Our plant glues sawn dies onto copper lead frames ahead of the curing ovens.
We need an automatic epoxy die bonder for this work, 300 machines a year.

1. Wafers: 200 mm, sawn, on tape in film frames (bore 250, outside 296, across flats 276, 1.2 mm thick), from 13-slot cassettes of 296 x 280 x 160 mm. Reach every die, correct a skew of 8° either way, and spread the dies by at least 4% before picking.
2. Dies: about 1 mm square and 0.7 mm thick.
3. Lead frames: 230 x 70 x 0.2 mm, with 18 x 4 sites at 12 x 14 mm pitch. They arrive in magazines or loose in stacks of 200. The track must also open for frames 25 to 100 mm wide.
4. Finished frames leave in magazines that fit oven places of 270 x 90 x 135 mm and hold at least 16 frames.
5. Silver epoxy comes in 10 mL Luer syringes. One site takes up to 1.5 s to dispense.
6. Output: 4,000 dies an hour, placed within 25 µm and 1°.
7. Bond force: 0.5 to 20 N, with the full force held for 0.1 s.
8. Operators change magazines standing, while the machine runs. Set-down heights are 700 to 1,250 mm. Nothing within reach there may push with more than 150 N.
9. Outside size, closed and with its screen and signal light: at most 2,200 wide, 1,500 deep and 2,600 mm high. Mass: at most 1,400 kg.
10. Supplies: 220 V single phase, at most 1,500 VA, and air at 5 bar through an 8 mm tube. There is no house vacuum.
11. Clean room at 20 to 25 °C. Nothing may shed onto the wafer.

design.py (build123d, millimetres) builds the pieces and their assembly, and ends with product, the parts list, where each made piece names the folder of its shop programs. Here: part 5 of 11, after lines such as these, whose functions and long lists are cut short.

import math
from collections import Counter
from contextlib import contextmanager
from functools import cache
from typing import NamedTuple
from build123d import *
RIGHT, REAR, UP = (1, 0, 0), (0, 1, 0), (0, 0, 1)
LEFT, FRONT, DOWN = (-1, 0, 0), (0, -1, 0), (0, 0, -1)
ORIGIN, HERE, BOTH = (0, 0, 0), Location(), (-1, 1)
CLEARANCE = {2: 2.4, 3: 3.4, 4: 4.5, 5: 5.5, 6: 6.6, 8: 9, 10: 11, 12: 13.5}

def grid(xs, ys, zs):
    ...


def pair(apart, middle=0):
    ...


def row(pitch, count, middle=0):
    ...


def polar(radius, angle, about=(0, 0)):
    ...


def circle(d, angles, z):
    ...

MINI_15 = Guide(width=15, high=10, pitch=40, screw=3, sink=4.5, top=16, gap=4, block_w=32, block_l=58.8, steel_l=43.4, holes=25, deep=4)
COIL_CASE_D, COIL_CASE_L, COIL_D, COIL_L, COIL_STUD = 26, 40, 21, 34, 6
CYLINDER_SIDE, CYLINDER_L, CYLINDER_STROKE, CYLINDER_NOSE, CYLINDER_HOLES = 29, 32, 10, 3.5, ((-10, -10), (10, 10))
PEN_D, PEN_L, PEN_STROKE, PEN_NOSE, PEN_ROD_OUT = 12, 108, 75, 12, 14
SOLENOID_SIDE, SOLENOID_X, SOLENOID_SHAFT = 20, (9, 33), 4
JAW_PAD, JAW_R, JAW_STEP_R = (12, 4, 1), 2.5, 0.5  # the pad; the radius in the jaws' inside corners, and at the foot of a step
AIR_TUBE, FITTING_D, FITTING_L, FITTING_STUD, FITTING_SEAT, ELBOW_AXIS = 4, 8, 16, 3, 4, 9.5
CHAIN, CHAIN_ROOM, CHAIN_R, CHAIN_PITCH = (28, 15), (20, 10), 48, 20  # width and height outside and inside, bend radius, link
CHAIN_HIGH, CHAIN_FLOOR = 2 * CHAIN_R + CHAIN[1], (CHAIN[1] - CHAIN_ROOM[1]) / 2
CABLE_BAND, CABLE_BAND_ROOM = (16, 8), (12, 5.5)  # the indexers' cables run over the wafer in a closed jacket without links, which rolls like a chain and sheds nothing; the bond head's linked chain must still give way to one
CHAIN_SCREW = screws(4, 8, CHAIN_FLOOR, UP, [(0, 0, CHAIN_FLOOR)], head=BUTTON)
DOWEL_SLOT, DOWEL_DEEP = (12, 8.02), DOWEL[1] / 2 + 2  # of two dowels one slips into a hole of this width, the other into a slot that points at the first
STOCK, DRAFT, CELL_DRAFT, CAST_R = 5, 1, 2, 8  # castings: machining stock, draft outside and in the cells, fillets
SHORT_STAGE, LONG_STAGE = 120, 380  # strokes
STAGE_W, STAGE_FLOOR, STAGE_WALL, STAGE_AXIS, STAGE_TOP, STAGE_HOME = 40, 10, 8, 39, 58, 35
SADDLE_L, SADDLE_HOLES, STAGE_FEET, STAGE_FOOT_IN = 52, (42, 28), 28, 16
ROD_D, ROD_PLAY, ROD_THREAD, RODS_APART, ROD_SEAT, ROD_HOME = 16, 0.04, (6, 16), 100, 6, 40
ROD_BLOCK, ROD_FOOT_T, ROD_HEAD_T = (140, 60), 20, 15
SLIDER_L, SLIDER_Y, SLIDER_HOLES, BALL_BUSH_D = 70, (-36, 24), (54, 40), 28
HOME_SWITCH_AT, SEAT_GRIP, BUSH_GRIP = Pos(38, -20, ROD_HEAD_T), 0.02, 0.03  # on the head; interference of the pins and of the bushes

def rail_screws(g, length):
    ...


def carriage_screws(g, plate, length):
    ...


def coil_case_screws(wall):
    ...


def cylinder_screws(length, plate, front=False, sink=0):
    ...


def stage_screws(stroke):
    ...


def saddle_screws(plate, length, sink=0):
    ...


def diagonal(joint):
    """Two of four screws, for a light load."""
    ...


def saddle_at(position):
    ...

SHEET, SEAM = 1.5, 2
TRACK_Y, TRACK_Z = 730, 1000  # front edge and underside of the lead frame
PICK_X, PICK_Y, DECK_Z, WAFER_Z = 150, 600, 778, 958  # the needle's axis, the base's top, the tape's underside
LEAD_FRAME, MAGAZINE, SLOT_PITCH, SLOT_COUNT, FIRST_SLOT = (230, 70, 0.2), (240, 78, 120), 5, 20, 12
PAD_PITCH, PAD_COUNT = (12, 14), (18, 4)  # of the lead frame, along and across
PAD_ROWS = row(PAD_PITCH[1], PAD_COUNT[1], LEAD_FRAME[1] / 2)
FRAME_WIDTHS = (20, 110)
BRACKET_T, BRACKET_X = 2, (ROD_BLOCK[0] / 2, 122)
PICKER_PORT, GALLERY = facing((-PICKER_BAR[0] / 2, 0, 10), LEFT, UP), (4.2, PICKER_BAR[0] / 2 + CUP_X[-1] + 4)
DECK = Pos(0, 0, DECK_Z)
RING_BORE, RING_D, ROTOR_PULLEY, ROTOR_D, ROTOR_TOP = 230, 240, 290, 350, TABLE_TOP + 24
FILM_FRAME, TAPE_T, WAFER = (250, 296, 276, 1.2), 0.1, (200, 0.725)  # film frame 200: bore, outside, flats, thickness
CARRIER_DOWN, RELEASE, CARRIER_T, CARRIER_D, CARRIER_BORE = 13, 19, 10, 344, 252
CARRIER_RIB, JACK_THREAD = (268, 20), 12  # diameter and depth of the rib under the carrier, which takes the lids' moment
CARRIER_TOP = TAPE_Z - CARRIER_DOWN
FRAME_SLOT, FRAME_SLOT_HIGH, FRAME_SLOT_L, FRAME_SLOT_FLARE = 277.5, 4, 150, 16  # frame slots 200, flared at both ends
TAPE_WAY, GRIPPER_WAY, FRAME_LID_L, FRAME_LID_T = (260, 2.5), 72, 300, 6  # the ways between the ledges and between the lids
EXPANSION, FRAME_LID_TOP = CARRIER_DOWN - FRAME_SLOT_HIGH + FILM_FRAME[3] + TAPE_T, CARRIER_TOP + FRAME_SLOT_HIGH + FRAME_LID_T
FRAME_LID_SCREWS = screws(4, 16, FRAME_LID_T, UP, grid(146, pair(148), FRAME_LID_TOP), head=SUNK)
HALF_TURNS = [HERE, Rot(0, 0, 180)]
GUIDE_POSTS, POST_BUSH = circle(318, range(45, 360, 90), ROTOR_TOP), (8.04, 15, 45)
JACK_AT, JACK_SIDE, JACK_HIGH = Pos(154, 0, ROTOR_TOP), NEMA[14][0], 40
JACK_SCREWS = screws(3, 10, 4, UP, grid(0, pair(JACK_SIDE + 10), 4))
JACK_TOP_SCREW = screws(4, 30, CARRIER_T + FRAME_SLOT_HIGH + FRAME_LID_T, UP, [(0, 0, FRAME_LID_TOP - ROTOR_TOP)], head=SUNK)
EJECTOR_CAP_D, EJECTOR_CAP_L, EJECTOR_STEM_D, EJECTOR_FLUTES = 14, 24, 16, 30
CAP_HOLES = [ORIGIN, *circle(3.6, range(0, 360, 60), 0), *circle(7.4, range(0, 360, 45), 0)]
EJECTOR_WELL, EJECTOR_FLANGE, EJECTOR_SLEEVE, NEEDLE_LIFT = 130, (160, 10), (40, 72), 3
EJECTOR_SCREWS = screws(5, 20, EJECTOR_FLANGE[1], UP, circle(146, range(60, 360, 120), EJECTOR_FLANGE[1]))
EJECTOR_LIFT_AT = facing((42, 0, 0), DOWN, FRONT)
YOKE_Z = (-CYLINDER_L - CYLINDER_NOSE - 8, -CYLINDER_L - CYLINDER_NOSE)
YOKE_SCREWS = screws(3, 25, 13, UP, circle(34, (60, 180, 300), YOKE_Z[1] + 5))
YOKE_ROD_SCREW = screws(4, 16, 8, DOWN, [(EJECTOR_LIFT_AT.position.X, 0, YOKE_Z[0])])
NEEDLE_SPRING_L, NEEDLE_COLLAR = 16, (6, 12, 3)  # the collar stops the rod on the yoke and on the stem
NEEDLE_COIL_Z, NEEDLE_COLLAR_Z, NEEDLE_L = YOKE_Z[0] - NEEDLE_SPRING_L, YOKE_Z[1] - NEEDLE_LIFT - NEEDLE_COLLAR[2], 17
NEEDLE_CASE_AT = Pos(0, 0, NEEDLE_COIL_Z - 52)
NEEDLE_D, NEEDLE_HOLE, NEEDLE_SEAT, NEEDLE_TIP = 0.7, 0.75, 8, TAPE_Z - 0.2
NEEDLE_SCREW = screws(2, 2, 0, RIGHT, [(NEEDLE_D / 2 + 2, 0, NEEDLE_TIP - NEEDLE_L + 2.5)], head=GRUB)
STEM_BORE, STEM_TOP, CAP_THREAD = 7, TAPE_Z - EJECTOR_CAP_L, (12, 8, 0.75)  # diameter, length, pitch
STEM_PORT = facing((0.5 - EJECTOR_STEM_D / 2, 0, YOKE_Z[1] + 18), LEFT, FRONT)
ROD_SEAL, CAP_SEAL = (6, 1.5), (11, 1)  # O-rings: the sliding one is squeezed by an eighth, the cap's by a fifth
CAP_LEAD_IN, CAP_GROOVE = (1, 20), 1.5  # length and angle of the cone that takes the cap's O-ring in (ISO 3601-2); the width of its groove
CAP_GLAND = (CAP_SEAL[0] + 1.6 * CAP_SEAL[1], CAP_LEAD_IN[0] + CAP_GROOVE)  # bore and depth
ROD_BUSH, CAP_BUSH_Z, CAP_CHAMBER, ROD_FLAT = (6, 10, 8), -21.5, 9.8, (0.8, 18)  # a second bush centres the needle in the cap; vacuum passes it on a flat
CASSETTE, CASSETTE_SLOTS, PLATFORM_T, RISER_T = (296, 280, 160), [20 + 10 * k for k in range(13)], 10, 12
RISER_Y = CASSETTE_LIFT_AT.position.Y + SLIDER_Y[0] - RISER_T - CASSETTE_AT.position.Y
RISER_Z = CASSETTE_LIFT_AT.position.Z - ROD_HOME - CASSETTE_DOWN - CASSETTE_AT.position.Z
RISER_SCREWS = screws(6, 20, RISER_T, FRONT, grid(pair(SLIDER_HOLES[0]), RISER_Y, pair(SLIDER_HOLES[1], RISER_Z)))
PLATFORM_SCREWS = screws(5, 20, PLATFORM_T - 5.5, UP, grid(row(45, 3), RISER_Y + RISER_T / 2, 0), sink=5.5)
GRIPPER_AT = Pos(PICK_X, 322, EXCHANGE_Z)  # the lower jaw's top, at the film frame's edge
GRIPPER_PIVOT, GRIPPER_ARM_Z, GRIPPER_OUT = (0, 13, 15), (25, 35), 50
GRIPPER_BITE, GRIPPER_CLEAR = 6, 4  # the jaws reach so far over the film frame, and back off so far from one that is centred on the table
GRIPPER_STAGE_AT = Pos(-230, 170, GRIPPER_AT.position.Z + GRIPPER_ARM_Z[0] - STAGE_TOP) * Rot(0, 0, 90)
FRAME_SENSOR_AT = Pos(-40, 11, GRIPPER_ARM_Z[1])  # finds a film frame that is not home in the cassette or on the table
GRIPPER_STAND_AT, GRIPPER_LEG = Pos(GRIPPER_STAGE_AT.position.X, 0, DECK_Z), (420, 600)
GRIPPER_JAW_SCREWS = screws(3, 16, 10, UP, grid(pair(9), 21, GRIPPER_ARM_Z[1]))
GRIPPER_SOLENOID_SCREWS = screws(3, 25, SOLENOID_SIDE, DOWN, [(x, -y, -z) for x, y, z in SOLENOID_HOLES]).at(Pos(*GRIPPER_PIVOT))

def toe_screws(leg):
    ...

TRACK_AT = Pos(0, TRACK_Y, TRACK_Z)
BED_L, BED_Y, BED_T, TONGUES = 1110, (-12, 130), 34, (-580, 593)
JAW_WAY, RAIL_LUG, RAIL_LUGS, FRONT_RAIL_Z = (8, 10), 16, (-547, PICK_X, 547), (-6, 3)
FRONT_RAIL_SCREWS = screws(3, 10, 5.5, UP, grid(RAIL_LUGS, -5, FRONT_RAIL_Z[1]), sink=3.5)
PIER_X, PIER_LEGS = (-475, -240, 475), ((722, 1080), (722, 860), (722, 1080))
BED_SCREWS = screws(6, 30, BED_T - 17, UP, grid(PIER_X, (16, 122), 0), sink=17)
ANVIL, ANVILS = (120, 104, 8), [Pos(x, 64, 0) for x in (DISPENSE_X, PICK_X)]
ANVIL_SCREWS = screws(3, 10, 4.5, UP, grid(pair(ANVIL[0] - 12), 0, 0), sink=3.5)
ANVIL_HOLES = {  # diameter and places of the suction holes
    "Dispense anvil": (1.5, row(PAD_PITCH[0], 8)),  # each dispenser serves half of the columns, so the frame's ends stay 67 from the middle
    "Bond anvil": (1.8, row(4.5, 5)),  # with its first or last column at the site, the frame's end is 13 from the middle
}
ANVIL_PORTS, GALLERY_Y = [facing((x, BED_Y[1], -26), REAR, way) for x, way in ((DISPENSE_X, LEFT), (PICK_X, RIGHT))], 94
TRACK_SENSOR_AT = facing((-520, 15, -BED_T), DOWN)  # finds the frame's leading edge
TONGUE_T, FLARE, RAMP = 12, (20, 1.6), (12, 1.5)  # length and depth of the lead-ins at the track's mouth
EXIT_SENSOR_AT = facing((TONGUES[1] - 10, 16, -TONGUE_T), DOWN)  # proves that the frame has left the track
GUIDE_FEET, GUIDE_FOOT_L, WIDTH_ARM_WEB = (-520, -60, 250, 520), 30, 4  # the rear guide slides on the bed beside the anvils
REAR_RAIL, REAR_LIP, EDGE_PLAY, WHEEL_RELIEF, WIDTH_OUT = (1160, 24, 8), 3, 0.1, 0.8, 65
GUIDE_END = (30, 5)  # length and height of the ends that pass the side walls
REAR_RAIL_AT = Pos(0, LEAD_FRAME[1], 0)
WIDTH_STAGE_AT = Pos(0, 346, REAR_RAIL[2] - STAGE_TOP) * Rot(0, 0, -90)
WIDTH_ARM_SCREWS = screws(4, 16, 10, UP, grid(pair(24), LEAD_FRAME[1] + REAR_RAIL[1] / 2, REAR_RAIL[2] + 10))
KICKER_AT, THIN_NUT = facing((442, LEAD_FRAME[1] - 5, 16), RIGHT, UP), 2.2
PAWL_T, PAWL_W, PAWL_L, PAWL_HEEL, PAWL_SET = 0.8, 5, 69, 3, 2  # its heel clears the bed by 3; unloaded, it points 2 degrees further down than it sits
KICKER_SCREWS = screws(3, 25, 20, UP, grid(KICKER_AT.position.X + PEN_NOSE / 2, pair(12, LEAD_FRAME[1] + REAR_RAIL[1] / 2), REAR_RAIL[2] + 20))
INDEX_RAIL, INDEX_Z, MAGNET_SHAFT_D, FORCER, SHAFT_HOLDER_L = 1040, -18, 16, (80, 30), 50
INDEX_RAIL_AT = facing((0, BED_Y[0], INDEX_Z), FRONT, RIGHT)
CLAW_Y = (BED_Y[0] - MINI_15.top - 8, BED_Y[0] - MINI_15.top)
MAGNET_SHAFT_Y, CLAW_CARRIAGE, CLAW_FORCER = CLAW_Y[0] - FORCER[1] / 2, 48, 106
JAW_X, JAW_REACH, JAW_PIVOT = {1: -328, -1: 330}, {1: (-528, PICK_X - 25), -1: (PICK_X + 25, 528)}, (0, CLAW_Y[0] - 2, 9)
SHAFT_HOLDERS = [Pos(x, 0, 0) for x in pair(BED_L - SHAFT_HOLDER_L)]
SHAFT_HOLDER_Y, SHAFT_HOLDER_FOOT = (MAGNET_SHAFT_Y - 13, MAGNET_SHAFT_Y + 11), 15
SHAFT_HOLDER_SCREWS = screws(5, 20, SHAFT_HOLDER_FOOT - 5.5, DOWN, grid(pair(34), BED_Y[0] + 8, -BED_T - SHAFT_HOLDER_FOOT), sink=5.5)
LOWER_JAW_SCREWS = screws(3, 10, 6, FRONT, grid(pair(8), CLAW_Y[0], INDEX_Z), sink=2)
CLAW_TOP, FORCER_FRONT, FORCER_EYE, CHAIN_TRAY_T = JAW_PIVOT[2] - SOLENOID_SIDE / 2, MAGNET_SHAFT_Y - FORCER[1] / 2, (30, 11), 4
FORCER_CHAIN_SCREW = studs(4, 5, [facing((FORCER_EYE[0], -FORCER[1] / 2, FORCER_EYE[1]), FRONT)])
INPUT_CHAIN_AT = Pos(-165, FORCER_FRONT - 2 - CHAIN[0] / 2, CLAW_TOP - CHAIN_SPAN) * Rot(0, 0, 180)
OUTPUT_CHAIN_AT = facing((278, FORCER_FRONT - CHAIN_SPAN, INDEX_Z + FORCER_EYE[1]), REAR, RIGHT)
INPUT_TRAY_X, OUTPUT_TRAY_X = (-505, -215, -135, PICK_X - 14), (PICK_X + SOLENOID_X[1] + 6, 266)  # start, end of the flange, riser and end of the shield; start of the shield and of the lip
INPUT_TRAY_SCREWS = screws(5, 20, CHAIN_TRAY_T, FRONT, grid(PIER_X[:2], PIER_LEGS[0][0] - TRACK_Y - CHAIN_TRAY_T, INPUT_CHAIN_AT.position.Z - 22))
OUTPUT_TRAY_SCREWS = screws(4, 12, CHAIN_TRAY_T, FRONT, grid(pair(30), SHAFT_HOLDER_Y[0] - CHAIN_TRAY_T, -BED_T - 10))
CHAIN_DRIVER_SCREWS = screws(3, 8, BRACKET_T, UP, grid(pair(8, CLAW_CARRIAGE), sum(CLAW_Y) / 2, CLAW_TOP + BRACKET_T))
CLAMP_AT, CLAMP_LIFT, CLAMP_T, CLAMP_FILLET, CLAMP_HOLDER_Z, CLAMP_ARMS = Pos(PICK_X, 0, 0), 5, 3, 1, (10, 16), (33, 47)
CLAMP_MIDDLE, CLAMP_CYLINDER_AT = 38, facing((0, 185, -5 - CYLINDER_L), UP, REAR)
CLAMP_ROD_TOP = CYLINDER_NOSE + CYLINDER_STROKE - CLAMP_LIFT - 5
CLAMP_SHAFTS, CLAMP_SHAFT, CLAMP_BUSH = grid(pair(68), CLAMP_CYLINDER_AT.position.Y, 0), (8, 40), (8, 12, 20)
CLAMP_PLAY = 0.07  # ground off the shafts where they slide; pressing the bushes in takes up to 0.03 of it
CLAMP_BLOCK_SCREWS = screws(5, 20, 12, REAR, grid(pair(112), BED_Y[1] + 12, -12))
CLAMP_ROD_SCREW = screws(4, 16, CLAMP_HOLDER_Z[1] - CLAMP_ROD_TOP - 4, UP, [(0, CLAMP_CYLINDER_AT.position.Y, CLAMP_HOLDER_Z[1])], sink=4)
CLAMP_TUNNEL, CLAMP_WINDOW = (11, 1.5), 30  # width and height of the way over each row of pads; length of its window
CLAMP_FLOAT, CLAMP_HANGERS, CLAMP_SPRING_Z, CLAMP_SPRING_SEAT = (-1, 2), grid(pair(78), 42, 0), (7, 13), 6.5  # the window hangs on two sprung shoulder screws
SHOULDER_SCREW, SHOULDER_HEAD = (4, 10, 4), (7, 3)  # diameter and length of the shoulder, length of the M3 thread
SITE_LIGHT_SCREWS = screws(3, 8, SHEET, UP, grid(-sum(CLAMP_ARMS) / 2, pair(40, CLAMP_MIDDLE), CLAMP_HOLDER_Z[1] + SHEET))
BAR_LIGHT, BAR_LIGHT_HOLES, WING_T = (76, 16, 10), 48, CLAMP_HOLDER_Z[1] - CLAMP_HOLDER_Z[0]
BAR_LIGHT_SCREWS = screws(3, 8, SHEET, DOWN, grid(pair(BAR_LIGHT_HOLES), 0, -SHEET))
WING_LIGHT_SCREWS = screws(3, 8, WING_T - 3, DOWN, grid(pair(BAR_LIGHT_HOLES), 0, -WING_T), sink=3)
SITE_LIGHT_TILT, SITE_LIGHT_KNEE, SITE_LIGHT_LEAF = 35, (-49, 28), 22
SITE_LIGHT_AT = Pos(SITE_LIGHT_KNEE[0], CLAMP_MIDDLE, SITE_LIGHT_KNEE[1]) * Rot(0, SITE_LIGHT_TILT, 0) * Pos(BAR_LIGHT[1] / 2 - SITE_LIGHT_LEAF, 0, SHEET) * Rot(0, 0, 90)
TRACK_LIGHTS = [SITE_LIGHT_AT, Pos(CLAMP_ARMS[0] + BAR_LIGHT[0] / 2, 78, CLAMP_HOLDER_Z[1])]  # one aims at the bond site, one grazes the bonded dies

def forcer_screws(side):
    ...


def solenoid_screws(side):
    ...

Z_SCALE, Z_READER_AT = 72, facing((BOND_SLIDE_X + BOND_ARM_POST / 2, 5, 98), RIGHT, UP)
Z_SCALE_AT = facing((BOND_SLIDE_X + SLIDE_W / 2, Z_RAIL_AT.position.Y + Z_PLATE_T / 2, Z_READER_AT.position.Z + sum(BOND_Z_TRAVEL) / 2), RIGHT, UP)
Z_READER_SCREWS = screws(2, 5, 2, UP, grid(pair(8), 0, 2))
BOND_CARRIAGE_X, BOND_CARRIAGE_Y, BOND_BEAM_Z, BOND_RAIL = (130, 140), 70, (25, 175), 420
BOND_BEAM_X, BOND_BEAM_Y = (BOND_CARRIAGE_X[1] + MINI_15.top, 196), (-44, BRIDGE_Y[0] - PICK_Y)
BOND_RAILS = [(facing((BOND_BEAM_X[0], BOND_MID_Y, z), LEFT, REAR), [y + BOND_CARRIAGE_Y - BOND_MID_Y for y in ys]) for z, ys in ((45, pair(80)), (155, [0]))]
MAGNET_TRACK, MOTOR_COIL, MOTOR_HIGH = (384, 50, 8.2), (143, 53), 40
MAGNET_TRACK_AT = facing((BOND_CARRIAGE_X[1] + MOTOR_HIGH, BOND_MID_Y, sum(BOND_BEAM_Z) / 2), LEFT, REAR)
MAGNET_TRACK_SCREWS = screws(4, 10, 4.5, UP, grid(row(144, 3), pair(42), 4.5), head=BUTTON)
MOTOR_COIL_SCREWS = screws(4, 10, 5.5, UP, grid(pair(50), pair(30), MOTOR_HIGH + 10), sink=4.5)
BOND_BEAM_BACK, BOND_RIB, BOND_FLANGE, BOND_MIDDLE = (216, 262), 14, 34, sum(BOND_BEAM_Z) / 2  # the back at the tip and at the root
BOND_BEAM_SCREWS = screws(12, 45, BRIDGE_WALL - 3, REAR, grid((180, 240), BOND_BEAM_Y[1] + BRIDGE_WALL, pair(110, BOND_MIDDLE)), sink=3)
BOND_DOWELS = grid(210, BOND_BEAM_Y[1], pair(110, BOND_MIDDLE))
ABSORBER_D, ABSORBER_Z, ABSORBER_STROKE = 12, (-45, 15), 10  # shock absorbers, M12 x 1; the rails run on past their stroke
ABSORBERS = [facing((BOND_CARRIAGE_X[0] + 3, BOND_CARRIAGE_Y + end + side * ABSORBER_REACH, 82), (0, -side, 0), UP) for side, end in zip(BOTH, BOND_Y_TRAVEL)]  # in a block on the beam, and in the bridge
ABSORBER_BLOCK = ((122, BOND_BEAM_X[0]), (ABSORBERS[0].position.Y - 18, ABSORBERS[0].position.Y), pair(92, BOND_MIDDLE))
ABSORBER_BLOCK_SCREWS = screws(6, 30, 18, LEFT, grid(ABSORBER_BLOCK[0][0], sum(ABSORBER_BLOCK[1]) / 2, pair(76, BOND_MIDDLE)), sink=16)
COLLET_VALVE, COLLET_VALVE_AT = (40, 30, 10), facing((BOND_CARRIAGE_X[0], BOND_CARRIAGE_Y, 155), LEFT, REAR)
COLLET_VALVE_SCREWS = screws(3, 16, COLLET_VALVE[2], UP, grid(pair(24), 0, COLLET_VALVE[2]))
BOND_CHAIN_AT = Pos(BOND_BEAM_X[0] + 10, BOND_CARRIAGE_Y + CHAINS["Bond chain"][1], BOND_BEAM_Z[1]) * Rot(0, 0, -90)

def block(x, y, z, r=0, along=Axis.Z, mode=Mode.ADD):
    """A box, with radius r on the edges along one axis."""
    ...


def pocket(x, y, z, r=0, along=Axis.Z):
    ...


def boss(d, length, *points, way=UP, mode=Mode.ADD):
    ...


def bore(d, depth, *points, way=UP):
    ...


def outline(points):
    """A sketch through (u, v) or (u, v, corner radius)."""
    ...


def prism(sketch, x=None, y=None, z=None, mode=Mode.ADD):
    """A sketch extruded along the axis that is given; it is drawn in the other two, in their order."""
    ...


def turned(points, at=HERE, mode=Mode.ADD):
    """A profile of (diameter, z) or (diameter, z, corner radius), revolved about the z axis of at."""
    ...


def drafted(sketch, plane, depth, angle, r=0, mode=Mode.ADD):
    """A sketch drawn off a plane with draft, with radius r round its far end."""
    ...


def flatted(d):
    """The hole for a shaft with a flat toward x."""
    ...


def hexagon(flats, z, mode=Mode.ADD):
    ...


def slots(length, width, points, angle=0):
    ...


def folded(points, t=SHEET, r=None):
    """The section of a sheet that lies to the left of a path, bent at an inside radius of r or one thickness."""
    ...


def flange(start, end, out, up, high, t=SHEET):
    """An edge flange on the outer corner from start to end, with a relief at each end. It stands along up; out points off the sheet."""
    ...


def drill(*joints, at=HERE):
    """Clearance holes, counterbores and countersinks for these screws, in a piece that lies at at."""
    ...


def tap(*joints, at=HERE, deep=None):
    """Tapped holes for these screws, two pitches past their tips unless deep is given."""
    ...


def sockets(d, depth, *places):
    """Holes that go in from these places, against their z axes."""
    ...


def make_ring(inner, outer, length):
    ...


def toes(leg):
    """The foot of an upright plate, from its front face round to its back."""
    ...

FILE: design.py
def make_frame_carrier():
    """The film frame slides in on two ledges at z = 0; tape and wafer pass free between them."""
    side = [(FRAME_SLOT / 2 + FRAME_SLOT_FLARE, -CARRIER_D / 2), *((FRAME_SLOT / 2, y) for y in pair(FRAME_SLOT_L)), (FRAME_SLOT / 2 + FRAME_SLOT_FLARE, CARRIER_D / 2)]
    foot = -CARRIER_T - CARRIER_RIB[1]
    with BuildPart() as carrier:
        turned([(CARRIER_BORE, foot), (CARRIER_RIB[0], foot), (CARRIER_RIB[0], -CARRIER_T), (CARRIER_D, -CARRIER_T), (CARRIER_D, FRAME_SLOT_HIGH), (CARRIER_BORE, FRAME_SLOT_HIGH)])
        prism(outline(side + [(-x, -y) for x, y in side]), z=(0, FRAME_SLOT_HIGH), mode=Mode.SUBTRACT)
        pocket(TAPE_WAY[0], CARRIER_D, (-TAPE_WAY[1], 0))
        bore(POST_BUSH[1] - BUSH_GRIP, CARRIER_T, *[(x, y, 0) for x, y, _ in GUIDE_POSTS], way=DOWN)
        drill(JACK_TOP_SCREW.at(JACK_AT).at(*HALF_TURNS), at=Pos(0, 0, CARRIER_TOP))
        tap(FRAME_LID_SCREWS.at(*HALF_TURNS), at=Pos(0, 0, CARRIER_TOP), deep=CARRIER_T + FRAME_SLOT_HIGH)
    return carrier.part


@cache
def make_frame_lid():
    """A jack pulls it down on the film frame, against the stretched tape."""
    with BuildPart() as lid:
        add(make_ring(CARRIER_BORE + 4, CARRIER_D, FRAME_LID_T))
        block((GRIPPER_WAY / 2, CARRIER_D), FRAME_LID_L, (0, FRAME_LID_T), mode=Mode.INTERSECT)
        drill(FRAME_LID_SCREWS, JACK_TOP_SCREW.at(JACK_AT), at=Pos(0, 0, CARRIER_TOP + FRAME_SLOT_HIGH))
    return lid.part


@cache
def make_pin(d, length):
    with BuildPart() as pin:
        boss(d, length)
        chamfer(pin.edges().filter_by(GeomType.CIRCLE), d / 16)
    return pin.part


@cache
def make_jack():
    with BuildPart() as case:
        block(JACK_SIDE, JACK_SIDE + 20, (0, 4), 4)
        block(JACK_SIDE, JACK_SIDE, (0, JACK_HIGH - 6), 4)
        boss(16, JACK_HIGH)
        bore(8.1, JACK_HIGH - 4, (0, 0, 4))
        drill(JACK_SCREWS)
    return case.part


@cache
def make_jack_rod():
    top = CARRIER_TOP - CARRIER_T - ROTOR_TOP
    with BuildPart() as rod:
        turned([(0, 4), (8, 4), (8, top), (4, top), (4, top - JACK_THREAD), (0, top - JACK_THREAD)])
    return rod.part


@cache
def make_film_frame():
    inner, outer, flats, thick = FILM_FRAME
    with BuildPart() as frame:
        add(make_ring(inner, outer, thick))
        block(flats, flats, (0, thick), mode=Mode.INTERSECT)
        for x, y in ((-60.4, 131), (63.5, 130)):
            prism(outline([(x, y), (x + 8, y + 12), (x - 8, y + 12)]), z=(0, thick), mode=Mode.SUBTRACT)
    return frame.part


def make_tape():
    """Stretched over the expander ring, whose top is z = 0."""
    under = [(0, 0), (RING_D, 0), (FILM_FRAME[0] - 1, -EXPANSION), (272, -EXPANSION)]
    with BuildPart() as tape:
        turned(under + [(d + 2 * TAPE_T * (0 < d < 272), z + TAPE_T) for d, z in under[::-1]])
    return tape.part


@cache
def make_wafer():
    d, thick = WAFER
    with BuildPart() as wafer:
        boss(d, thick)
        prism(outline([(0, d / 2 - 1), (2, d / 2 + 1), (-2, d / 2 + 1)]), z=(0, thick), mode=Mode.SUBTRACT)
    return wafer.part


@cache
def make_mounted_wafer():
    with BuildPart() as mounted:
        add(make_film_frame())
        boss(FILM_FRAME[0] + 2, TAPE_T)
        add(make_wafer())
    return mounted.part


# ---- Ejector


def make_ejector_stand():
    (wide, thick), (sleeve, high), seat = EJECTOR_FLANGE, EJECTOR_SLEEVE, EJECTOR_STEM_D + 4 - BUSH_GRIP
    with BuildPart() as stand:
        turned([(seat, 0), (wide, 0), (wide, thick), (sleeve, thick, 3), (sleeve, high), (seat, high)])
        drill(EJECTOR_SCREWS, cylinder_screws(16, thick).at(EJECTOR_LIFT_AT))
    return stand.part


def make_ejector_stem():
    """Below, a bush and an O-ring for the needle rod; above, the cap's thread and its O-ring."""
    foot, shoulder, d, seat, gland = YOKE_Z[1], STEM_TOP - CAP_THREAD[1], EJECTOR_STEM_D - ROD_PLAY, ROD_BUSH[1] - BUSH_GRIP, ROD_SEAL[0] + 2 * ROD_SEAL[1] - 0.4
    land, low, high = CAP_GLAND[0] - 0.1, shoulder + CAP_LEAD_IN[0], shoulder + CAP_GLAND[1]
    with BuildPart() as stem:
        turned([
            (seat, foot), (42, foot), (42, foot + 5), (d, foot + 5), (d, shoulder), (land, shoulder), (land, low), (CAP_SEAL[0], low), (CAP_SEAL[0], high), (CAP_THREAD[0], high),
            (CAP_THREAD[0], STEM_TOP), (STEM_BORE, STEM_TOP), (STEM_BORE, foot + 10), (gland, foot + 10), (gland, foot + 8), (seat, foot + 8),
        ])
        with Locations(STEM_PORT):
            pocket(d, FITTING_D + 2, (0, 1))
        sockets(5, 5, STEM_PORT)  # M5
        drill(YOKE_SCREWS)
    return stem.part


def make_ejector_cap():
    """Its lapped top is z = 0; it screws onto the stem, M12 x 0.75."""
    foot, (gland, deep), (cone, angle), seat = -EJECTOR_CAP_L - CAP_THREAD[1], CAP_GLAND, CAP_LEAD_IN, ROD_BUSH[1] - BUSH_GRIP
    mouth = gland + 2 * cone * math.tan(math.radians(angle))
    with BuildPart() as cap:
        turned([
            (0, 0), (EJECTOR_CAP_D, 0, 1.5), (EJECTOR_CAP_D, -EJECTOR_CAP_L), (17, -EJECTOR_CAP_L - 1), (17, foot),
            (mouth, foot, 0.3), (gland, foot + cone, 0.5), (gland, foot + deep), (CAP_THREAD[0], foot + deep), (CAP_THREAD[0], foot + 9), (11.3, foot + 9), (11.3, CAP_BUSH_Z),
            (seat, CAP_BUSH_Z), (seat, CAP_BUSH_Z + ROD_BUSH[2] + 2), (CAP_CHAMBER, CAP_BUSH_Z + ROD_BUSH[2] + 2), (CAP_CHAMBER, -1), (0, -1),
        ])
        bore(0.8, 1, *CAP_HOLES, way=DOWN)
        bore(1.6, EJECTOR_CAP_L - 6, *circle(EJECTOR_CAP_D + 1.42, range(0, 360, 360 // EJECTOR_FLUTES), -4), way=DOWN)  # straight knurl
    return cap.part


def make_ejector_yoke():
    half = [(-22, 22, 16), (16, 22, 20), (EJECTOR_LIFT_AT.position.X + 10, 10, 6)]
    with BuildPart() as yoke:
        prism(outline(half + [(x, -y, r) for x, y, r in half[::-1]]), z=YOKE_Z)
        bore(CLEARANCE[6], -YOKE_Z[0], way=DOWN)
        bore(NEEDLE_COLLAR[1] + 1, -NEEDLE_COLLAR_Z, way=DOWN)
        drill(YOKE_SCREWS, YOKE_ROD_SCREW)
    return yoke.part


def make_ejector_cup():
    floor = NEEDLE_CASE_AT.position.Z
    with BuildPart() as cup:
        turned([(0, floor - 6), (42, floor - 6), (42, YOKE_Z[0]), (COIL_CASE_D + 0.2, YOKE_Z[0]), (COIL_CASE_D + 0.2, floor), (0, floor)])
        bore(7, 21, (0, 0, floor + COIL_CASE_L / 2), way=FRONT)  # for the leads
        drill(coil_case_screws(6).at(NEEDLE_CASE_AT))
        tap(YOKE_SCREWS)
    return cup.part


def make_needle_rod():
    floor, d = NEEDLE_TIP - NEEDLE_L - NEEDLE_COIL_Z, ROD_SEAL[0] - ROD_PLAY
    top = floor + NEEDLE_SEAT
    with BuildPart() as rod:
        turned([(0, COIL_STUD + 2), (4, COIL_STUD + 2), (4, 0), (d, 0), (d, top - 3), (3, top), (NEEDLE_HOLE, top), (NEEDLE_HOLE, floor), (0, floor)])
        pocket(d, (d / 2 - ROD_FLAT[0], d), (top - ROD_FLAT[1], top))
        bore(NEEDLE_SCREW.size, d, (-d / 2, 0, NEEDLE_SCREW.seats[0].position.Z - NEEDLE_COIL_Z), way=RIGHT)
    return rod.part


def make_needle():
    with BuildPart() as needle:
        turned([(0, -NEEDLE_L), (NEEDLE_D, -NEEDLE_L), (NEEDLE_D, -2), (0.05, 0), (0, 0)])
    return needle.part


# ---- Cassette lift and wafer gripper


def make_riser():
    with BuildPart() as riser:
        block(120, (RISER_Y, RISER_Y + RISER_T), (RISER_Z - SLIDER_L / 2, -PLATFORM_T))
        drill(RISER_SCREWS)
        tap(PLATFORM_SCREWS)
    return riser.part


def make_platform():
    """Its rim holds all four corners of the cassette."""
    wide, deep, _ = CASSETTE
    with BuildPart() as platform:
        block(wide + 16, deep + 16, (-PLATFORM_T, 5), 6)
        pocket(ROD_BLOCK[0] + 20, (RISER_Y + RISER_T, deep), (-PLATFORM_T, 5), 9)  # passes the lift's foot
        pocket(wide + 0.6, deep + 0.6, (0, 5), 4.5)
        pocket(wide - 90, deep - 110, (-PLATFORM_T, 0), 15)
        drill(PLATFORM_SCREWS)
    return platform.part


def make_cassette():
    wide, deep, high = CASSETTE
    with BuildPart() as cassette:
        block(wide, deep, (0, high), 4)
        pocket(FRAME_SLOT - 12, deep, (5, high - 5))
        for z in CASSETTE_SLOTS:
            pocket(FRAME_SLOT, deep, (z, z + 5))
    return cassette.part


def make_gripper_stand():
    top, (front, rear), start = GRIPPER_STAGE_AT.position.Z - DECK_Z, GRIPPER_LEG, GRIPPER_STAGE_AT.position.Y
    end = start + LONG_STAGE + 2 * STAGE_HOME
    with BuildPart() as stand:
        prism(outline([*toes(GRIPPER_LEG), (rear, top - 50, 10), (end, top - 20), (end, top), (start, top), (start, top - 20), (front, top - 50, 10)]), x=STAGE_W)
        pocket(STAGE_W, (front + 30, rear - 30), (30, top - 40), 15, Axis.X)
        drill(toe_screws(GRIPPER_LEG))
        tap(stage_screws(LONG_STAGE).at(GRIPPER_STAGE_AT), at=GRIPPER_STAND_AT)
    return stand.part


def make_gripper_arm():
    saddle = GRIPPER_AT.inverse() * GRIPPER_STAGE_AT * saddle_at(GRIPPER_OUT)
    x, y = saddle.position.X, saddle.position.Y
    with BuildPart() as arm:
        prism(outline([(x - 20, y - 27, 4), (x + 30, y - 27, 10), (-155, 3, 10), (SOLENOID_X[1], 3, 2), (SOLENOID_X[1], 24.5, 2), (-12, 24.5, 4), (-24, 18.5, 4), (x - 20, 18.5, 4)]), z=GRIPPER_ARM_Z)
        drill(saddle_screws(10, 16).at(saddle), GRIPPER_JAW_SCREWS)
        sockets(8, 10, FRAME_SENSOR_AT)  # M8 x 1
        tap(GRIPPER_SOLENOID_SCREWS, deep=10)
    return arm.part


def make_gripper_anvil():
    with BuildPart() as jaw:
        prism(outline([(-GRIPPER_BITE, -1.5), (24, -1.5), (24, GRIPPER_ARM_Z[0]), (18, GRIPPER_ARM_Z[0]), (18, 2, JAW_R), (0.5, 2), (0.5, 0, JAW_STEP_R), (2 - GRIPPER_BITE, 0), (-GRIPPER_BITE, -1)]), x=16)
        tap(GRIPPER_JAW_SCREWS)
    return jaw.part


def make_gripper_finger():
    """About its pivot."""
    tip = FILM_FRAME[3] + JAW_PAD[2] - GRIPPER_PIVOT[2]
    with BuildPart() as finger:
        prism(outline([(4.5, 4.5, 4), (-8, 4.5, 3), (-8, -9.5, JAW_R), (-19, -10.5), (-19, tip), (-4, tip), (4.5, -4)]), x=12)
        prism(Rot(0, 0, 90) * flatted(SOLENOID_SHAFT), x=12, mode=Mode.SUBTRACT)
    return finger.part


# ---- Track


@cache
def make_pier(leg):
    front, rear = leg
    top, back, step = TRACK_Z - BED_T - DECK_Z, TRACK_Y + BED_Y[1], TRACK_Z + WIDTH_STAGE_AT.position.Z - DECK_Z
    with BuildPart() as pier:
        prism(outline([*toes(leg), *([(rear, step), (back, step, 10)] if rear > back else []), (back, top), (front, top)]), x=STAGE_W)
        pocket(STAGE_W, (front + 35, rear - 35), (35, step - 35), 20, Axis.X)
        drill(toe_screws(leg))
        tap(BED_SCREWS, INPUT_TRAY_SCREWS, at=Pos(PIER_X[0], -TRACK_Y, DECK_Z - TRACK_Z))
        if rear > back:
            tap(stage_screws(SHORT_STAGE).at(TRACK_AT * WIDTH_STAGE_AT), at=DECK)
    return pier.part


def entry_cut(x, face, size, way):
    """The corners of the cut that slopes a face back, toward way, at an entry x."""
    length, depth = size
    return [(x - length, face + 2 * way * depth), (x + 2 * length, face - way * depth), (x - length, face - way * depth)]


def make_track_bed():
    with BuildPart() as bed:
        block(TONGUES, BED_Y, (-BED_T, 0))
        for side in BOTH:
            beyond = (side * BED_L / 2, side * BED_L)
            pocket(beyond, BED_Y, (-BED_T, -TONGUE_T))
            for y in ((BED_Y[0] - 10, JAW_WAY[0]), (FRAME_WIDTHS[1] + 5, BED_Y[1] + 10)):
                pocket(beyond, y, (-BED_T, 0), 6.5)
        pocket(TONGUES, (BED_Y[0], JAW_WAY[0]), (FRONT_RAIL_Z[0], 0))
        for left, right in zip(RAIL_LUGS, RAIL_LUGS[1:]):
            pocket((left + RAIL_LUG / 2, right - RAIL_LUG / 2), (BED_Y[0] - 10, JAW_WAY[0]), (-JAW_WAY[1], 0), 4.5)
        for place in ANVILS:
            with Locations(place):
                pocket(ANVIL[0] + 0.2, ANVIL[1] + 0.2, (-ANVIL[2], 0), 5)
                pocket(ANVIL[0] - 26, ANVIL[1] - 10, (-ANVIL[2] - 3, 0), 5)  # vacuum chamber
        bore(7, BED_T - 4, *[(place.position.X, GALLERY_Y, 0) for place in ANVIL_PORTS], way=DOWN)
        sockets(GALLERY[0], BED_Y[1] - GALLERY_Y, *ANVIL_PORTS)
        sockets(5, 5, *ANVIL_PORTS)  # M5
        sockets(8, BED_T, TRACK_SENSOR_AT, EXIT_SENSOR_AT)  # M8 x 1
        prism(outline(entry_cut(TONGUES[0], 0, RAMP, -1)), y=BED_Y, mode=Mode.SUBTRACT)
        drill(BED_SCREWS)
        tap(FRONT_RAIL_SCREWS, ANVIL_SCREWS.at(*ANVILS), rail_screws(MINI_15, INDEX_RAIL).at(INDEX_RAIL_AT), SHAFT_HOLDER_SCREWS.at(*SHAFT_HOLDERS), CLAMP_BLOCK_SCREWS.at(CLAMP_AT))
    return bed.part


def make_anvil(name):
    """Is changed with the size of the lead frame, whose unbroken bars cover all its holes at every step."""
    d, columns = ANVIL_HOLES[name]
    bars = row(PAD_PITCH[1], PAD_COUNT[1], (LEAD_FRAME[1] + PAD_PITCH[1]) / 2 - ANVILS[0].position.Y)
    with BuildPart() as anvil:
        block(*ANVIL[:2], (-ANVIL[2], 0), 5)
        bore(d, ANVIL[2], *grid(columns, bars, 0), way=DOWN)
        drill(ANVIL_SCREWS)
    return anvil.part


def make_front_guide():
    foot, top = FRONT_RAIL_Z
    with BuildPart() as guide:
        prism(outline([(-10, foot), (1.5, foot), (1.5, 0), (-EDGE_PLAY, 0), (-EDGE_PLAY, top - 1), (-1, top), (-10, top)]), x=BED_L)
        pocket(BED_L, pair(WHEEL_RELIEF, -EDGE_PLAY), WHEEL_RELIEF)
        prism(outline(entry_cut(-BED_L / 2, -EDGE_PLAY, FLARE, -1)), z=(0, top), mode=Mode.SUBTRACT)
        drill(FRONT_RAIL_SCREWS)
    return guide.part


def make_rear_guide():
    """Stands on the bed on four ground feet, which keep the gap under it at half a frame's thickness; its lip keeps the frame's rear edge down."""
    length, wide, high = REAR_RAIL
    with BuildPart() as guide:
        prism(outline([(EDGE_PLAY, EDGE_PLAY), (wide, EDGE_PLAY), (wide, high), (-1.5, high), (-1.5, REAR_LIP), (EDGE_PLAY, REAR_LIP)]), x=length)
        pocket(length, pair(WHEEL_RELIEF, EDGE_PLAY), pair(WHEEL_RELIEF, REAR_LIP))
        pocket(pair(2 * CLAMP_ARMS[1] + 6, PICK_X), 2 * wide, (CLAMP_LIFT + CLAMP_FLOAT[0], high))  # passes under the lifted window clamp
        for x in pair(length):
            pocket(pair(2 * GUIDE_END[0], x), 2 * wide, (GUIDE_END[1], high))
        prism(outline(entry_cut(-length / 2, EDGE_PLAY, FLARE, 1)), z=(0, high), mode=Mode.SUBTRACT)
        for x in GUIDE_FEET:
            block(pair(GUIDE_FOOT_L, x), (EDGE_PLAY, wide), (0, EDGE_PLAY))
        tap(WIDTH_ARM_SCREWS.at(*(Pos(x, 0, 0) for x in PIER_X[::2])), KICKER_SCREWS, at=REAR_RAIL_AT, deep=high)
    return guide.part


@cache
def make_width_arm():
    """Its thin web gives up and down, so that the bed alone sets the guide's height."""
    saddle, top = WIDTH_STAGE_AT * saddle_at(WIDTH_OUT), REAR_RAIL[2] + 10
    with BuildPart() as arm:
        block(STAGE_W, (LEAD_FRAME[1] + 2, saddle.position.Y + SADDLE_L / 2 + 2), (REAR_RAIL[2], top), 4)
        pocket(STAGE_W, (LEAD_FRAME[1] + REAR_RAIL[1], saddle.position.Y - SADDLE_L / 2 - 2), (REAR_RAIL[2] + WIDTH_ARM_WEB, top))
        drill(WIDTH_ARM_SCREWS, diagonal(saddle_screws(10, 16)).at(saddle))
    return arm.part


def make_kicker_block():
    x, y, z = KICKER_AT.position
    with BuildPart() as holder:
        block((x, x + PEN_NOSE), (y - 10, LEAD_FRAME[1] + REAR_RAIL[1]), (REAR_RAIL[2], REAR_RAIL[2] + 20))
        bore(10, PEN_NOSE, (x, y, z), way=RIGHT)  # M10 x 1
        drill(KICKER_SCREWS)
    return holder.part


def make_kicker_pawl():
    """A leaf that rides on the frame's bare rear rail, clear of the dies, and springs down onto the bed behind it with 0.5 N. Only the leaf passes the side wall."""
    bed = -KICKER_AT.position.Z
    with BuildPart() as pawl:
        prism(folded([(0, 6), (0, bed + PAWL_HEEL), (PAWL_L, bed)], PAWL_T, 5 * PAWL_T), y=10)
        for side in BOTH:
            pocket((-1, PAWL_L + 1), (side * PAWL_W / 2, side * 7), (-5, bed - 1))
        bore(4.2, PAWL_T, way=RIGHT)
    return pawl.part


@cache
def make_shaft_holder():
    """The bed's underside sets its long bore level, so that the magnet shaft is built in at both ends and sags 0.16 in a gap of 0.5."""
    (front, back), foot, under, rear = SHAFT_HOLDER_Y, -BED_T - SHAFT_HOLDER_FOOT, -BED_T - 2.5, BED_Y[0] + 16
    with BuildPart() as holder:
        block(SHAFT_HOLDER_L, (front, rear), (foot, FRONT_RAIL_Z[0]))
        pocket(SHAFT_HOLDER_L, (back, rear), (-BED_T, 0))
        pocket(SHAFT_HOLDER_L, (back, BED_Y[0]), (under, 0))  # the claw plate passes here
        bore(MAGNET_SHAFT_D, SHAFT_HOLDER_L, (-SHAFT_HOLDER_L / 2, MAGNET_SHAFT_Y, INDEX_Z), way=RIGHT)
        bore(4, INDEX_Z - foot, (0, MAGNET_SHAFT_Y, foot))  # M4 set screw
        drill(SHAFT_HOLDER_SCREWS)
        tap(OUTPUT_TRAY_SCREWS)
    return holder.part


def make_input_chain_tray():
    """Carries the chain's lower run, and reaches under its upper run across the wafer table."""
    (start, end, riser, tip), (_, y, top), t = INPUT_TRAY_X, INPUT_CHAIN_AT.position, CHAIN_TRAY_T
    pier, shield, relief = PIER_LEGS[0][0] - TRACK_Y, top + CHAIN_HIGH - CHAIN[1] - 1 - t, 2 * t + 0.5
    with BuildPart() as tray:
        prism(folded([(start, top - t), (riser, top - t), (riser, shield), (tip, shield)], t), y=pair(CHAIN[0] + 2, y))
        block((start, end), (y, pier), (top - t, top))
        flange(*grid((start - relief, end + relief), pier, top), REAR, DOWN, 32, t)
        drill(INPUT_TRAY_SCREWS)
        tap(CHAIN_SCREW.at(INPUT_CHAIN_AT))
    return tray.part


def make_output_chain_tray():
    (tip, start), (_, y, z), t = OUTPUT_TRAY_X, OUTPUT_CHAIN_AT.position, CHAIN_TRAY_T
    top, front, rear, back, relief = z - CABLE_BAND[0] / 2 - t, y - t, FORCER_FRONT - 1, SHAFT_HOLDER_Y[0], 2 * t + 0.5
    ear, end = BED_L / 2 - SHAFT_HOLDER_L, BED_L / 2
    with BuildPart() as tray:
        prism(outline([(start, front), (end, front), (end, rear), (tip, rear), (tip, rear - 22, 4), (start, rear - 22, 8)]), z=(top - t, top))
        flange(*grid((start - relief, end + relief), front, top - t), FRONT, UP, CABLE_BAND[0] + 3 * t, t)
        flange(*grid((ear - relief, end + relief), back, top), REAR, DOWN, 34, t)
        drill(OUTPUT_TRAY_SCREWS.at(SHAFT_HOLDERS[1]))
        tap(CHAIN_SCREW.at(OUTPUT_CHAIN_AT))
    return tray.part


def make_chain_driver():
    """Reaches from the input's claw plate over the magnet shaft, and draws its drag chain."""
    y = INPUT_CHAIN_AT.position.Y
    with BuildPart() as driver:
        block(pair(20, CLAW_CARRIAGE), (y - 10, CLAW_Y[1] + 1), (CLAW_TOP, CLAW_TOP + BRACKET_T), 3)
        drill(CHAIN_DRIVER_SCREWS)
        bore(CHAIN_SCREW.size, BRACKET_T, (CLAW_CARRIAGE, y, CLAW_TOP))
    return driver.part


@cache
def make_forcer():
    with BuildPart() as forcer:
        block(FORCER[0], FORCER[1], FORCER[1], 1, Axis.X)
        bore(MAGNET_SHAFT_D + 1, FORCER[0], (-FORCER[0] / 2, 0, 0), way=RIGHT)
        tap(forcer_screws(0), at=Pos(0, MAGNET_SHAFT_Y, INDEX_Z))
        tap(FORCER_CHAIN_SCREW)
    return forcer.part

def make_claw_plate(side):
    foot, top, end = -1 - BED_T, CLAW_TOP, CLAW_FORCER + FORCER[0] / 2
    with BuildPart() as plate:
        prism(outline([(side * x, z) for x, z in ((-10, top), (-10, foot + 6), (-4, foot), (end, foot), (end, top))]), y=CLAW_Y)
        drill(LOWER_JAW_SCREWS, forcer_screws(side), carriage_screws(MINI_15, 8, 10).at(INDEX_RAIL_AT * Pos(side * CLAW_CARRIAGE, 0, 0)))
        tap(solenoid_screws(side))
        if side > 0:
            tap(CHAIN_DRIVER_SCREWS)
    return plate.part


@cache
def make_lower_jaw():
    y, under, over = CLAW_Y[1], 0.5 - JAW_WAY[1], FRONT_RAIL_Z[0] - 0.5
    with BuildPart() as jaw:
        prism(outline([(y, -24), (y + 4.5, -24), (y + 4.5, under, JAW_R), (6.5, under), (6.5, 0), (2.5, 0), (2.5, over, JAW_STEP_R), (-12, over, JAW_R), (-14, -2), (y, -2)]), x=16)
        tap(LOWER_JAW_SCREWS)
    return jaw.part


@cache
def make_upper_jaw():
    """About its pivot."""
    reach, tip = 6.5 - JAW_PIVOT[1], LEAD_FRAME[2] + JAW_PAD[2] - JAW_PIVOT[2]
    with BuildPart() as jaw:
        prism(outline([(-5, -5, 4.5), (6, -5), (reach - 4, -3.5, JAW_R), (reach - 4, tip), (reach, tip), (reach, 0, 2), (6, 5), (-5, 5, 4.5)]), x=12)
        prism(Rot(0, 0, 90) * flatted(SOLENOID_SHAFT), x=12, mode=Mode.SUBTRACT)
    return jaw.part


@cache
def make_jaw_pad():
    with BuildPart() as pad:
        block(*JAW_PAD[:2], (0, JAW_PAD[2]))
    return pad.part


@cache
def make_lead_frame():
    length, wide, thick = LEAD_FRAME
    with BuildPart() as frame:
        with BuildSketch():
            Rectangle(length, wide)
            with GridLocations(*PAD_PITCH, *PAD_COUNT):
                Rectangle(3, 10, mode=Mode.SUBTRACT)
        extrude(amount=thick)
    return frame.part


def make_clamp_block():
    y = CLAMP_CYLINDER_AT.position.Y
    half = [(64, BED_Y[1]), (64, BED_Y[1] + 12), (46, BED_Y[1] + 12, 4), (46, y + 20, 5)]
    with BuildPart() as body:
        prism(outline(half + [(-x, *rest) for x, *rest in half[::-1]]), z=(-20, 0))
        pocket(CYLINDER_SIDE + 3, (y - CYLINDER_SIDE / 2 - 1.5, y + 30), (-20, -5), 4.5)
        bore(10, 20, (0, y, 0), way=DOWN)
        bore(CLAMP_BUSH[1] - BUSH_GRIP, CLAMP_BUSH[2], *CLAMP_SHAFTS, way=DOWN)
        drill(CLAMP_BLOCK_SCREWS, cylinder_screws(12, 5, front=True).at(CLAMP_CYLINDER_AT))
    return body.part


@cache
def make_clamp_shaft():
    """Its top end is pressed into the holder."""
    d, length = CLAMP_SHAFT
    slim, neck = d - CLAMP_PLAY, length - WING_T - 1
    with BuildPart() as shaft:
        turned([(0, 0), (slim - 1, 0), (slim, 0.5), (slim, neck), (d, neck), (d, length - 0.5), (d - 1, length), (0, length)])
    return shaft.part


def make_clamp_holder():
    """A fork, with a wing on its right arm for a bar light. Its boss lands on the block 1 mm after the window has met the lead frame."""
    (inner, outer), y, wing = CLAMP_ARMS, CLAMP_CYLINDER_AT.position.Y, pair(BAR_LIGHT[1], TRACK_LIGHTS[1].position.Y)
    arm, back = [(inner, y - 15, 8), (inner, 10), (outer, 10)], [(outer, y + 12, 5)]
    right = arm + [(outer, wing[0], 4), (inner + BAR_LIGHT[0], wing[0]), (inner + BAR_LIGHT[0], wing[1]), (outer, wing[1], 4)] + back
    with BuildPart() as holder:
        prism(outline(right + [(-x, *rest) for x, *rest in (arm + back)[::-1]]), z=CLAMP_HOLDER_Z)
        boss(16, CLAMP_HOLDER_Z[0], (0, y, 0))
        bore(10, CLAMP_ROD_TOP, (0, y, 0))
        bore(8 - SEAT_GRIP, CLAMP_HOLDER_Z[1], *CLAMP_SHAFTS)
        bore(SHOULDER_SCREW[0] + 0.1, CLAMP_HOLDER_Z[1], *CLAMP_HANGERS)
        bore(CLAMP_SPRING_SEAT, CLAMP_SPRING_Z[1], *CLAMP_HANGERS)
        drill(CLAMP_ROD_SCREW, WING_LIGHT_SCREWS.at(TRACK_LIGHTS[1]))
        tap(SITE_LIGHT_SCREWS)
    return holder.part


def make_site_light_bracket():
    knee, foot = SITE_LIGHT_KNEE, CLAMP_HOLDER_Z[1]
    with BuildPart() as bracket:
        prism(folded([polar(SITE_LIGHT_LEAF, 180 - SITE_LIGHT_TILT, knee), knee, (knee[0], foot), (-CLAMP_ARMS[0], foot)]), y=pair(58, CLAMP_MIDDLE))
        pocket((CLAMP_HANGERS[0][0] - 4, 0), pair(10, CLAMP_HANGERS[0][1]), (foot, foot + SHEET), 3)  # round the shoulder screw's head
        drill(SITE_LIGHT_SCREWS, BAR_LIGHT_SCREWS.at(SITE_LIGHT_AT))
    return bracket.part


def make_window_clamp():
    """Its ribs bear on the lead frame's bars and rear rail; epoxy and dies pass in the tunnels between them. Is changed with the size of the lead frame."""
    high, seat = (z - LEAD_FRAME[2] for z in (CLAMP_HOLDER_Z[0] - CLAMP_FLOAT[1], CLAMP_SPRING_Z[0]))
    with BuildPart() as clamp:
        block(2 * CLAMP_ARMS[1], (9, LEAD_FRAME[1] - 3), (0, high), 3)
        pocket(2 * CLAMP_ARMS[0], (0, LEAD_FRAME[1]), (CLAMP_T, high + CLAMP_T), CLAMP_FILLET, Axis.Y)
        for front, rear in (pair(CLAMP_TUNNEL[0], y) for y in PAD_ROWS):
            pocket(2 * CLAMP_ARMS[1], (front, rear), 2 * CLAMP_TUNNEL[1], CLAMP_FILLET, Axis.X)
            pocket(CLAMP_WINDOW, (front if front > PAD_ROWS[0] else 0, rear), (0, CLAMP_T), 2.5)  # the first is open toward the jaws
        bore(CLAMP_SPRING_SEAT, high, *[(x, y, seat) for x, y, _ in CLAMP_HANGERS])
        bore(3, high, *CLAMP_HANGERS)  # M3
        bore(CLEARANCE[3], 1, *[(s.position.X, s.position.Y, high) for s in SITE_LIGHT_SCREWS.seats], way=DOWN)  # for the screws' tips
    return clamp.part


@cache
def make_shoulder_screw():
    """Its shoulder bears on z = 0."""
    (d, length, stud), (head, high) = SHOULDER_SCREW, SHOULDER_HEAD
    with BuildPart() as screw:
        turned([(0, -stud), (3, -stud), (3, 0), (d, 0), (d, length), (head, length), (head, length + high), (0, length + high)])
        hexagon(2, (length + 1, length + high), Mode.SUBTRACT)
    return screw.part


@cache
def make_bar_light():
    length, wide, high = BAR_LIGHT
    with BuildPart() as light:
        block(length, wide, (0, high), 1, Axis.X)
        for x in row(9, 8):
            pocket(pair(7, x), (-wide / 2, 1.5 - wide / 2), pair(6, high / 2))  # lenses
        for side in BOTH:  # each end cap: its seam, its latch's window and its sunk screw
            for z in (0, high):
                pocket(pair(0.4, side * (length / 2 - 2)), wide, pair(0.6, z))
            pocket(pair(1.6, side * length / 2), (-5, -3), pair(4, high / 2))
            screw = (side * length / 2, 5, high / 2)
            bore(3.4, 1, screw, way=(-side, 0, 0))
            boss(2.8, 1, screw, way=(-side, 0, 0))
        tap(BAR_LIGHT_SCREWS, deep=high)
    return light.part


# ---- Bond head


def bond_beam_casting():
    """A ribbed channel that deepens toward its root. Parted behind its web, with stock on the rails' face, the root, the top and the underside."""
    (face, web), (front, rear), (tip, root), high = BOND_BEAM_X, BOND_BEAM_Y, BOND_BEAM_BACK, BOND_BEAM_Z[1] - BOND_BEAM_Z[0]
    end, pitch, floor, gap = rear + STOCK, (rear - front - BOND_FLANGE) // 3, MAGNET_TRACK_AT.position.X - STOCK, MOTOR_COIL[1] / 2 - STOCK
    with BuildSketch() as plan:
        with Locations(((front + end) / 2, 0)):
            RectangleRounded(end - front, high + 2 * STOCK, 4)
    with BuildSketch() as cells:
        with Locations(*grid(row(pitch, 3, front + (3 * pitch + BOND_RIB) / 2), 0, 0)):
            RectangleRounded(pitch - BOND_RIB, high - 2 * BOND_RIB, 16)
    with BuildPart() as casting:
        for way, depth in ((LEFT, web - face + STOCK), (RIGHT, root - web)):
            drafted(plan.sketch, Plane((web, 0, BOND_MIDDLE), REAR, way), depth, DRAFT)
        drafted(cells.sketch, Plane((root, 0, BOND_MIDDLE), REAR, LEFT), root - web - 2, CELL_DRAFT, CAST_R, Mode.SUBTRACT)
        prism(outline([(tip, front), (root, rear - BOND_FLANGE), (root, front)]), z=(0, 2 * BOND_MIDDLE), mode=Mode.SUBTRACT)
        channel = [(face - 2 * STOCK, gap + 2), (floor, gap, CAST_R), (floor, -gap, CAST_R), (face - 2 * STOCK, -gap - 2)]
        prism(Pos(0, BOND_MIDDLE) * outline(channel), y=(front - 1, end + 1), mode=Mode.SUBTRACT)
    return casting.part


def make_bond_beam():
    face, (front, rear) = BOND_BEAM_X[0], BOND_BEAM_Y
    with BuildPart() as beam:
        add(bond_beam_casting())
        block((face, 300), (front - 1, rear), BOND_BEAM_Z, mode=Mode.INTERSECT)
        pocket((face, MAGNET_TRACK_AT.position.X), (front - 1, rear), pair(MOTOR_COIL[1] + 3, BOND_MIDDLE))
        bore(DOWEL_SLOT[1], DOWEL_DEEP, BOND_DOWELS[0], way=FRONT)
        prism(slots(*DOWEL_SLOT, [BOND_DOWELS[1][::2]], 90), y=(rear - DOWEL_DEEP, rear), mode=Mode.SUBTRACT)
        tap(rail_screws(MINI_15, BOND_RAIL).at(*(place for place, _ in BOND_RAILS)), MAGNET_TRACK_SCREWS.at(MAGNET_TRACK_AT))
        tap(BOND_BEAM_SCREWS, CHAIN_SCREW.at(BOND_CHAIN_AT), ABSORBER_BLOCK_SCREWS)
    return beam.part


def make_absorber_block():
    with BuildPart() as holder:
        block(*ABSORBER_BLOCK)
        sockets(ABSORBER_D, -ABSORBER_Z[0], ABSORBERS[0])  # M12 x 1
        drill(ABSORBER_BLOCK_SCREWS)
    return holder.part


@cache
def make_shock_absorber():
    """Its lock nut bears on z = 0."""
    (tail, nose), tip = ABSORBER_Z, ABSORBER_Z[1] + ABSORBER_STROKE
    with BuildPart() as absorber:
        turned([(0, tail), (ABSORBER_D, tail), (ABSORBER_D, nose), (5, nose), (5, tip), (0, tip)])
        hexagon(14, (0, 4))
    return absorber.part


def make_collet_valve():
    with BuildPart() as valve:
        block(*COLLET_VALVE[:2], (0, COLLET_VALVE[2]), 2)
        drill(COLLET_VALVE_SCREWS)
    return valve.part


def make_magnet_track():
    length, wide, high = MAGNET_TRACK
    with BuildPart() as track:
        block(length, wide, (0, MAGNET_TRACK_SCREWS.grip))
        block(length, 32, (0, high))
        drill(MAGNET_TRACK_SCREWS)
    return track.part


def make_motor_coil():
    with BuildPart() as coil:
        block(*MOTOR_COIL, (MAGNET_TRACK[2] + 0.5, MOTOR_HIGH), 3)
        tap(MOTOR_COIL_SCREWS)
    return coil.part


def make_scale(length):
    with BuildPart() as tape:
        block(length, 6, (0, 0.4))
    return tape.part


def make_z_read_head():
    """Its foot lies on the arm; its body reaches over the scale."""
    _, y, z = (Z_READER_AT.inverse() * Z_SCALE_AT).position
    with BuildPart() as head:
        prism(outline([(5, 0), (5, Z_READER_SCREWS.grip), (-4, Z_READER_SCREWS.grip), (-4, 10, 1), (y - 4, 10, 1), (y - 4, z + 1), (-6, z + 1), (-6, 0)]), x=16)
        drill(Z_READER_SCREWS)
    return head.part
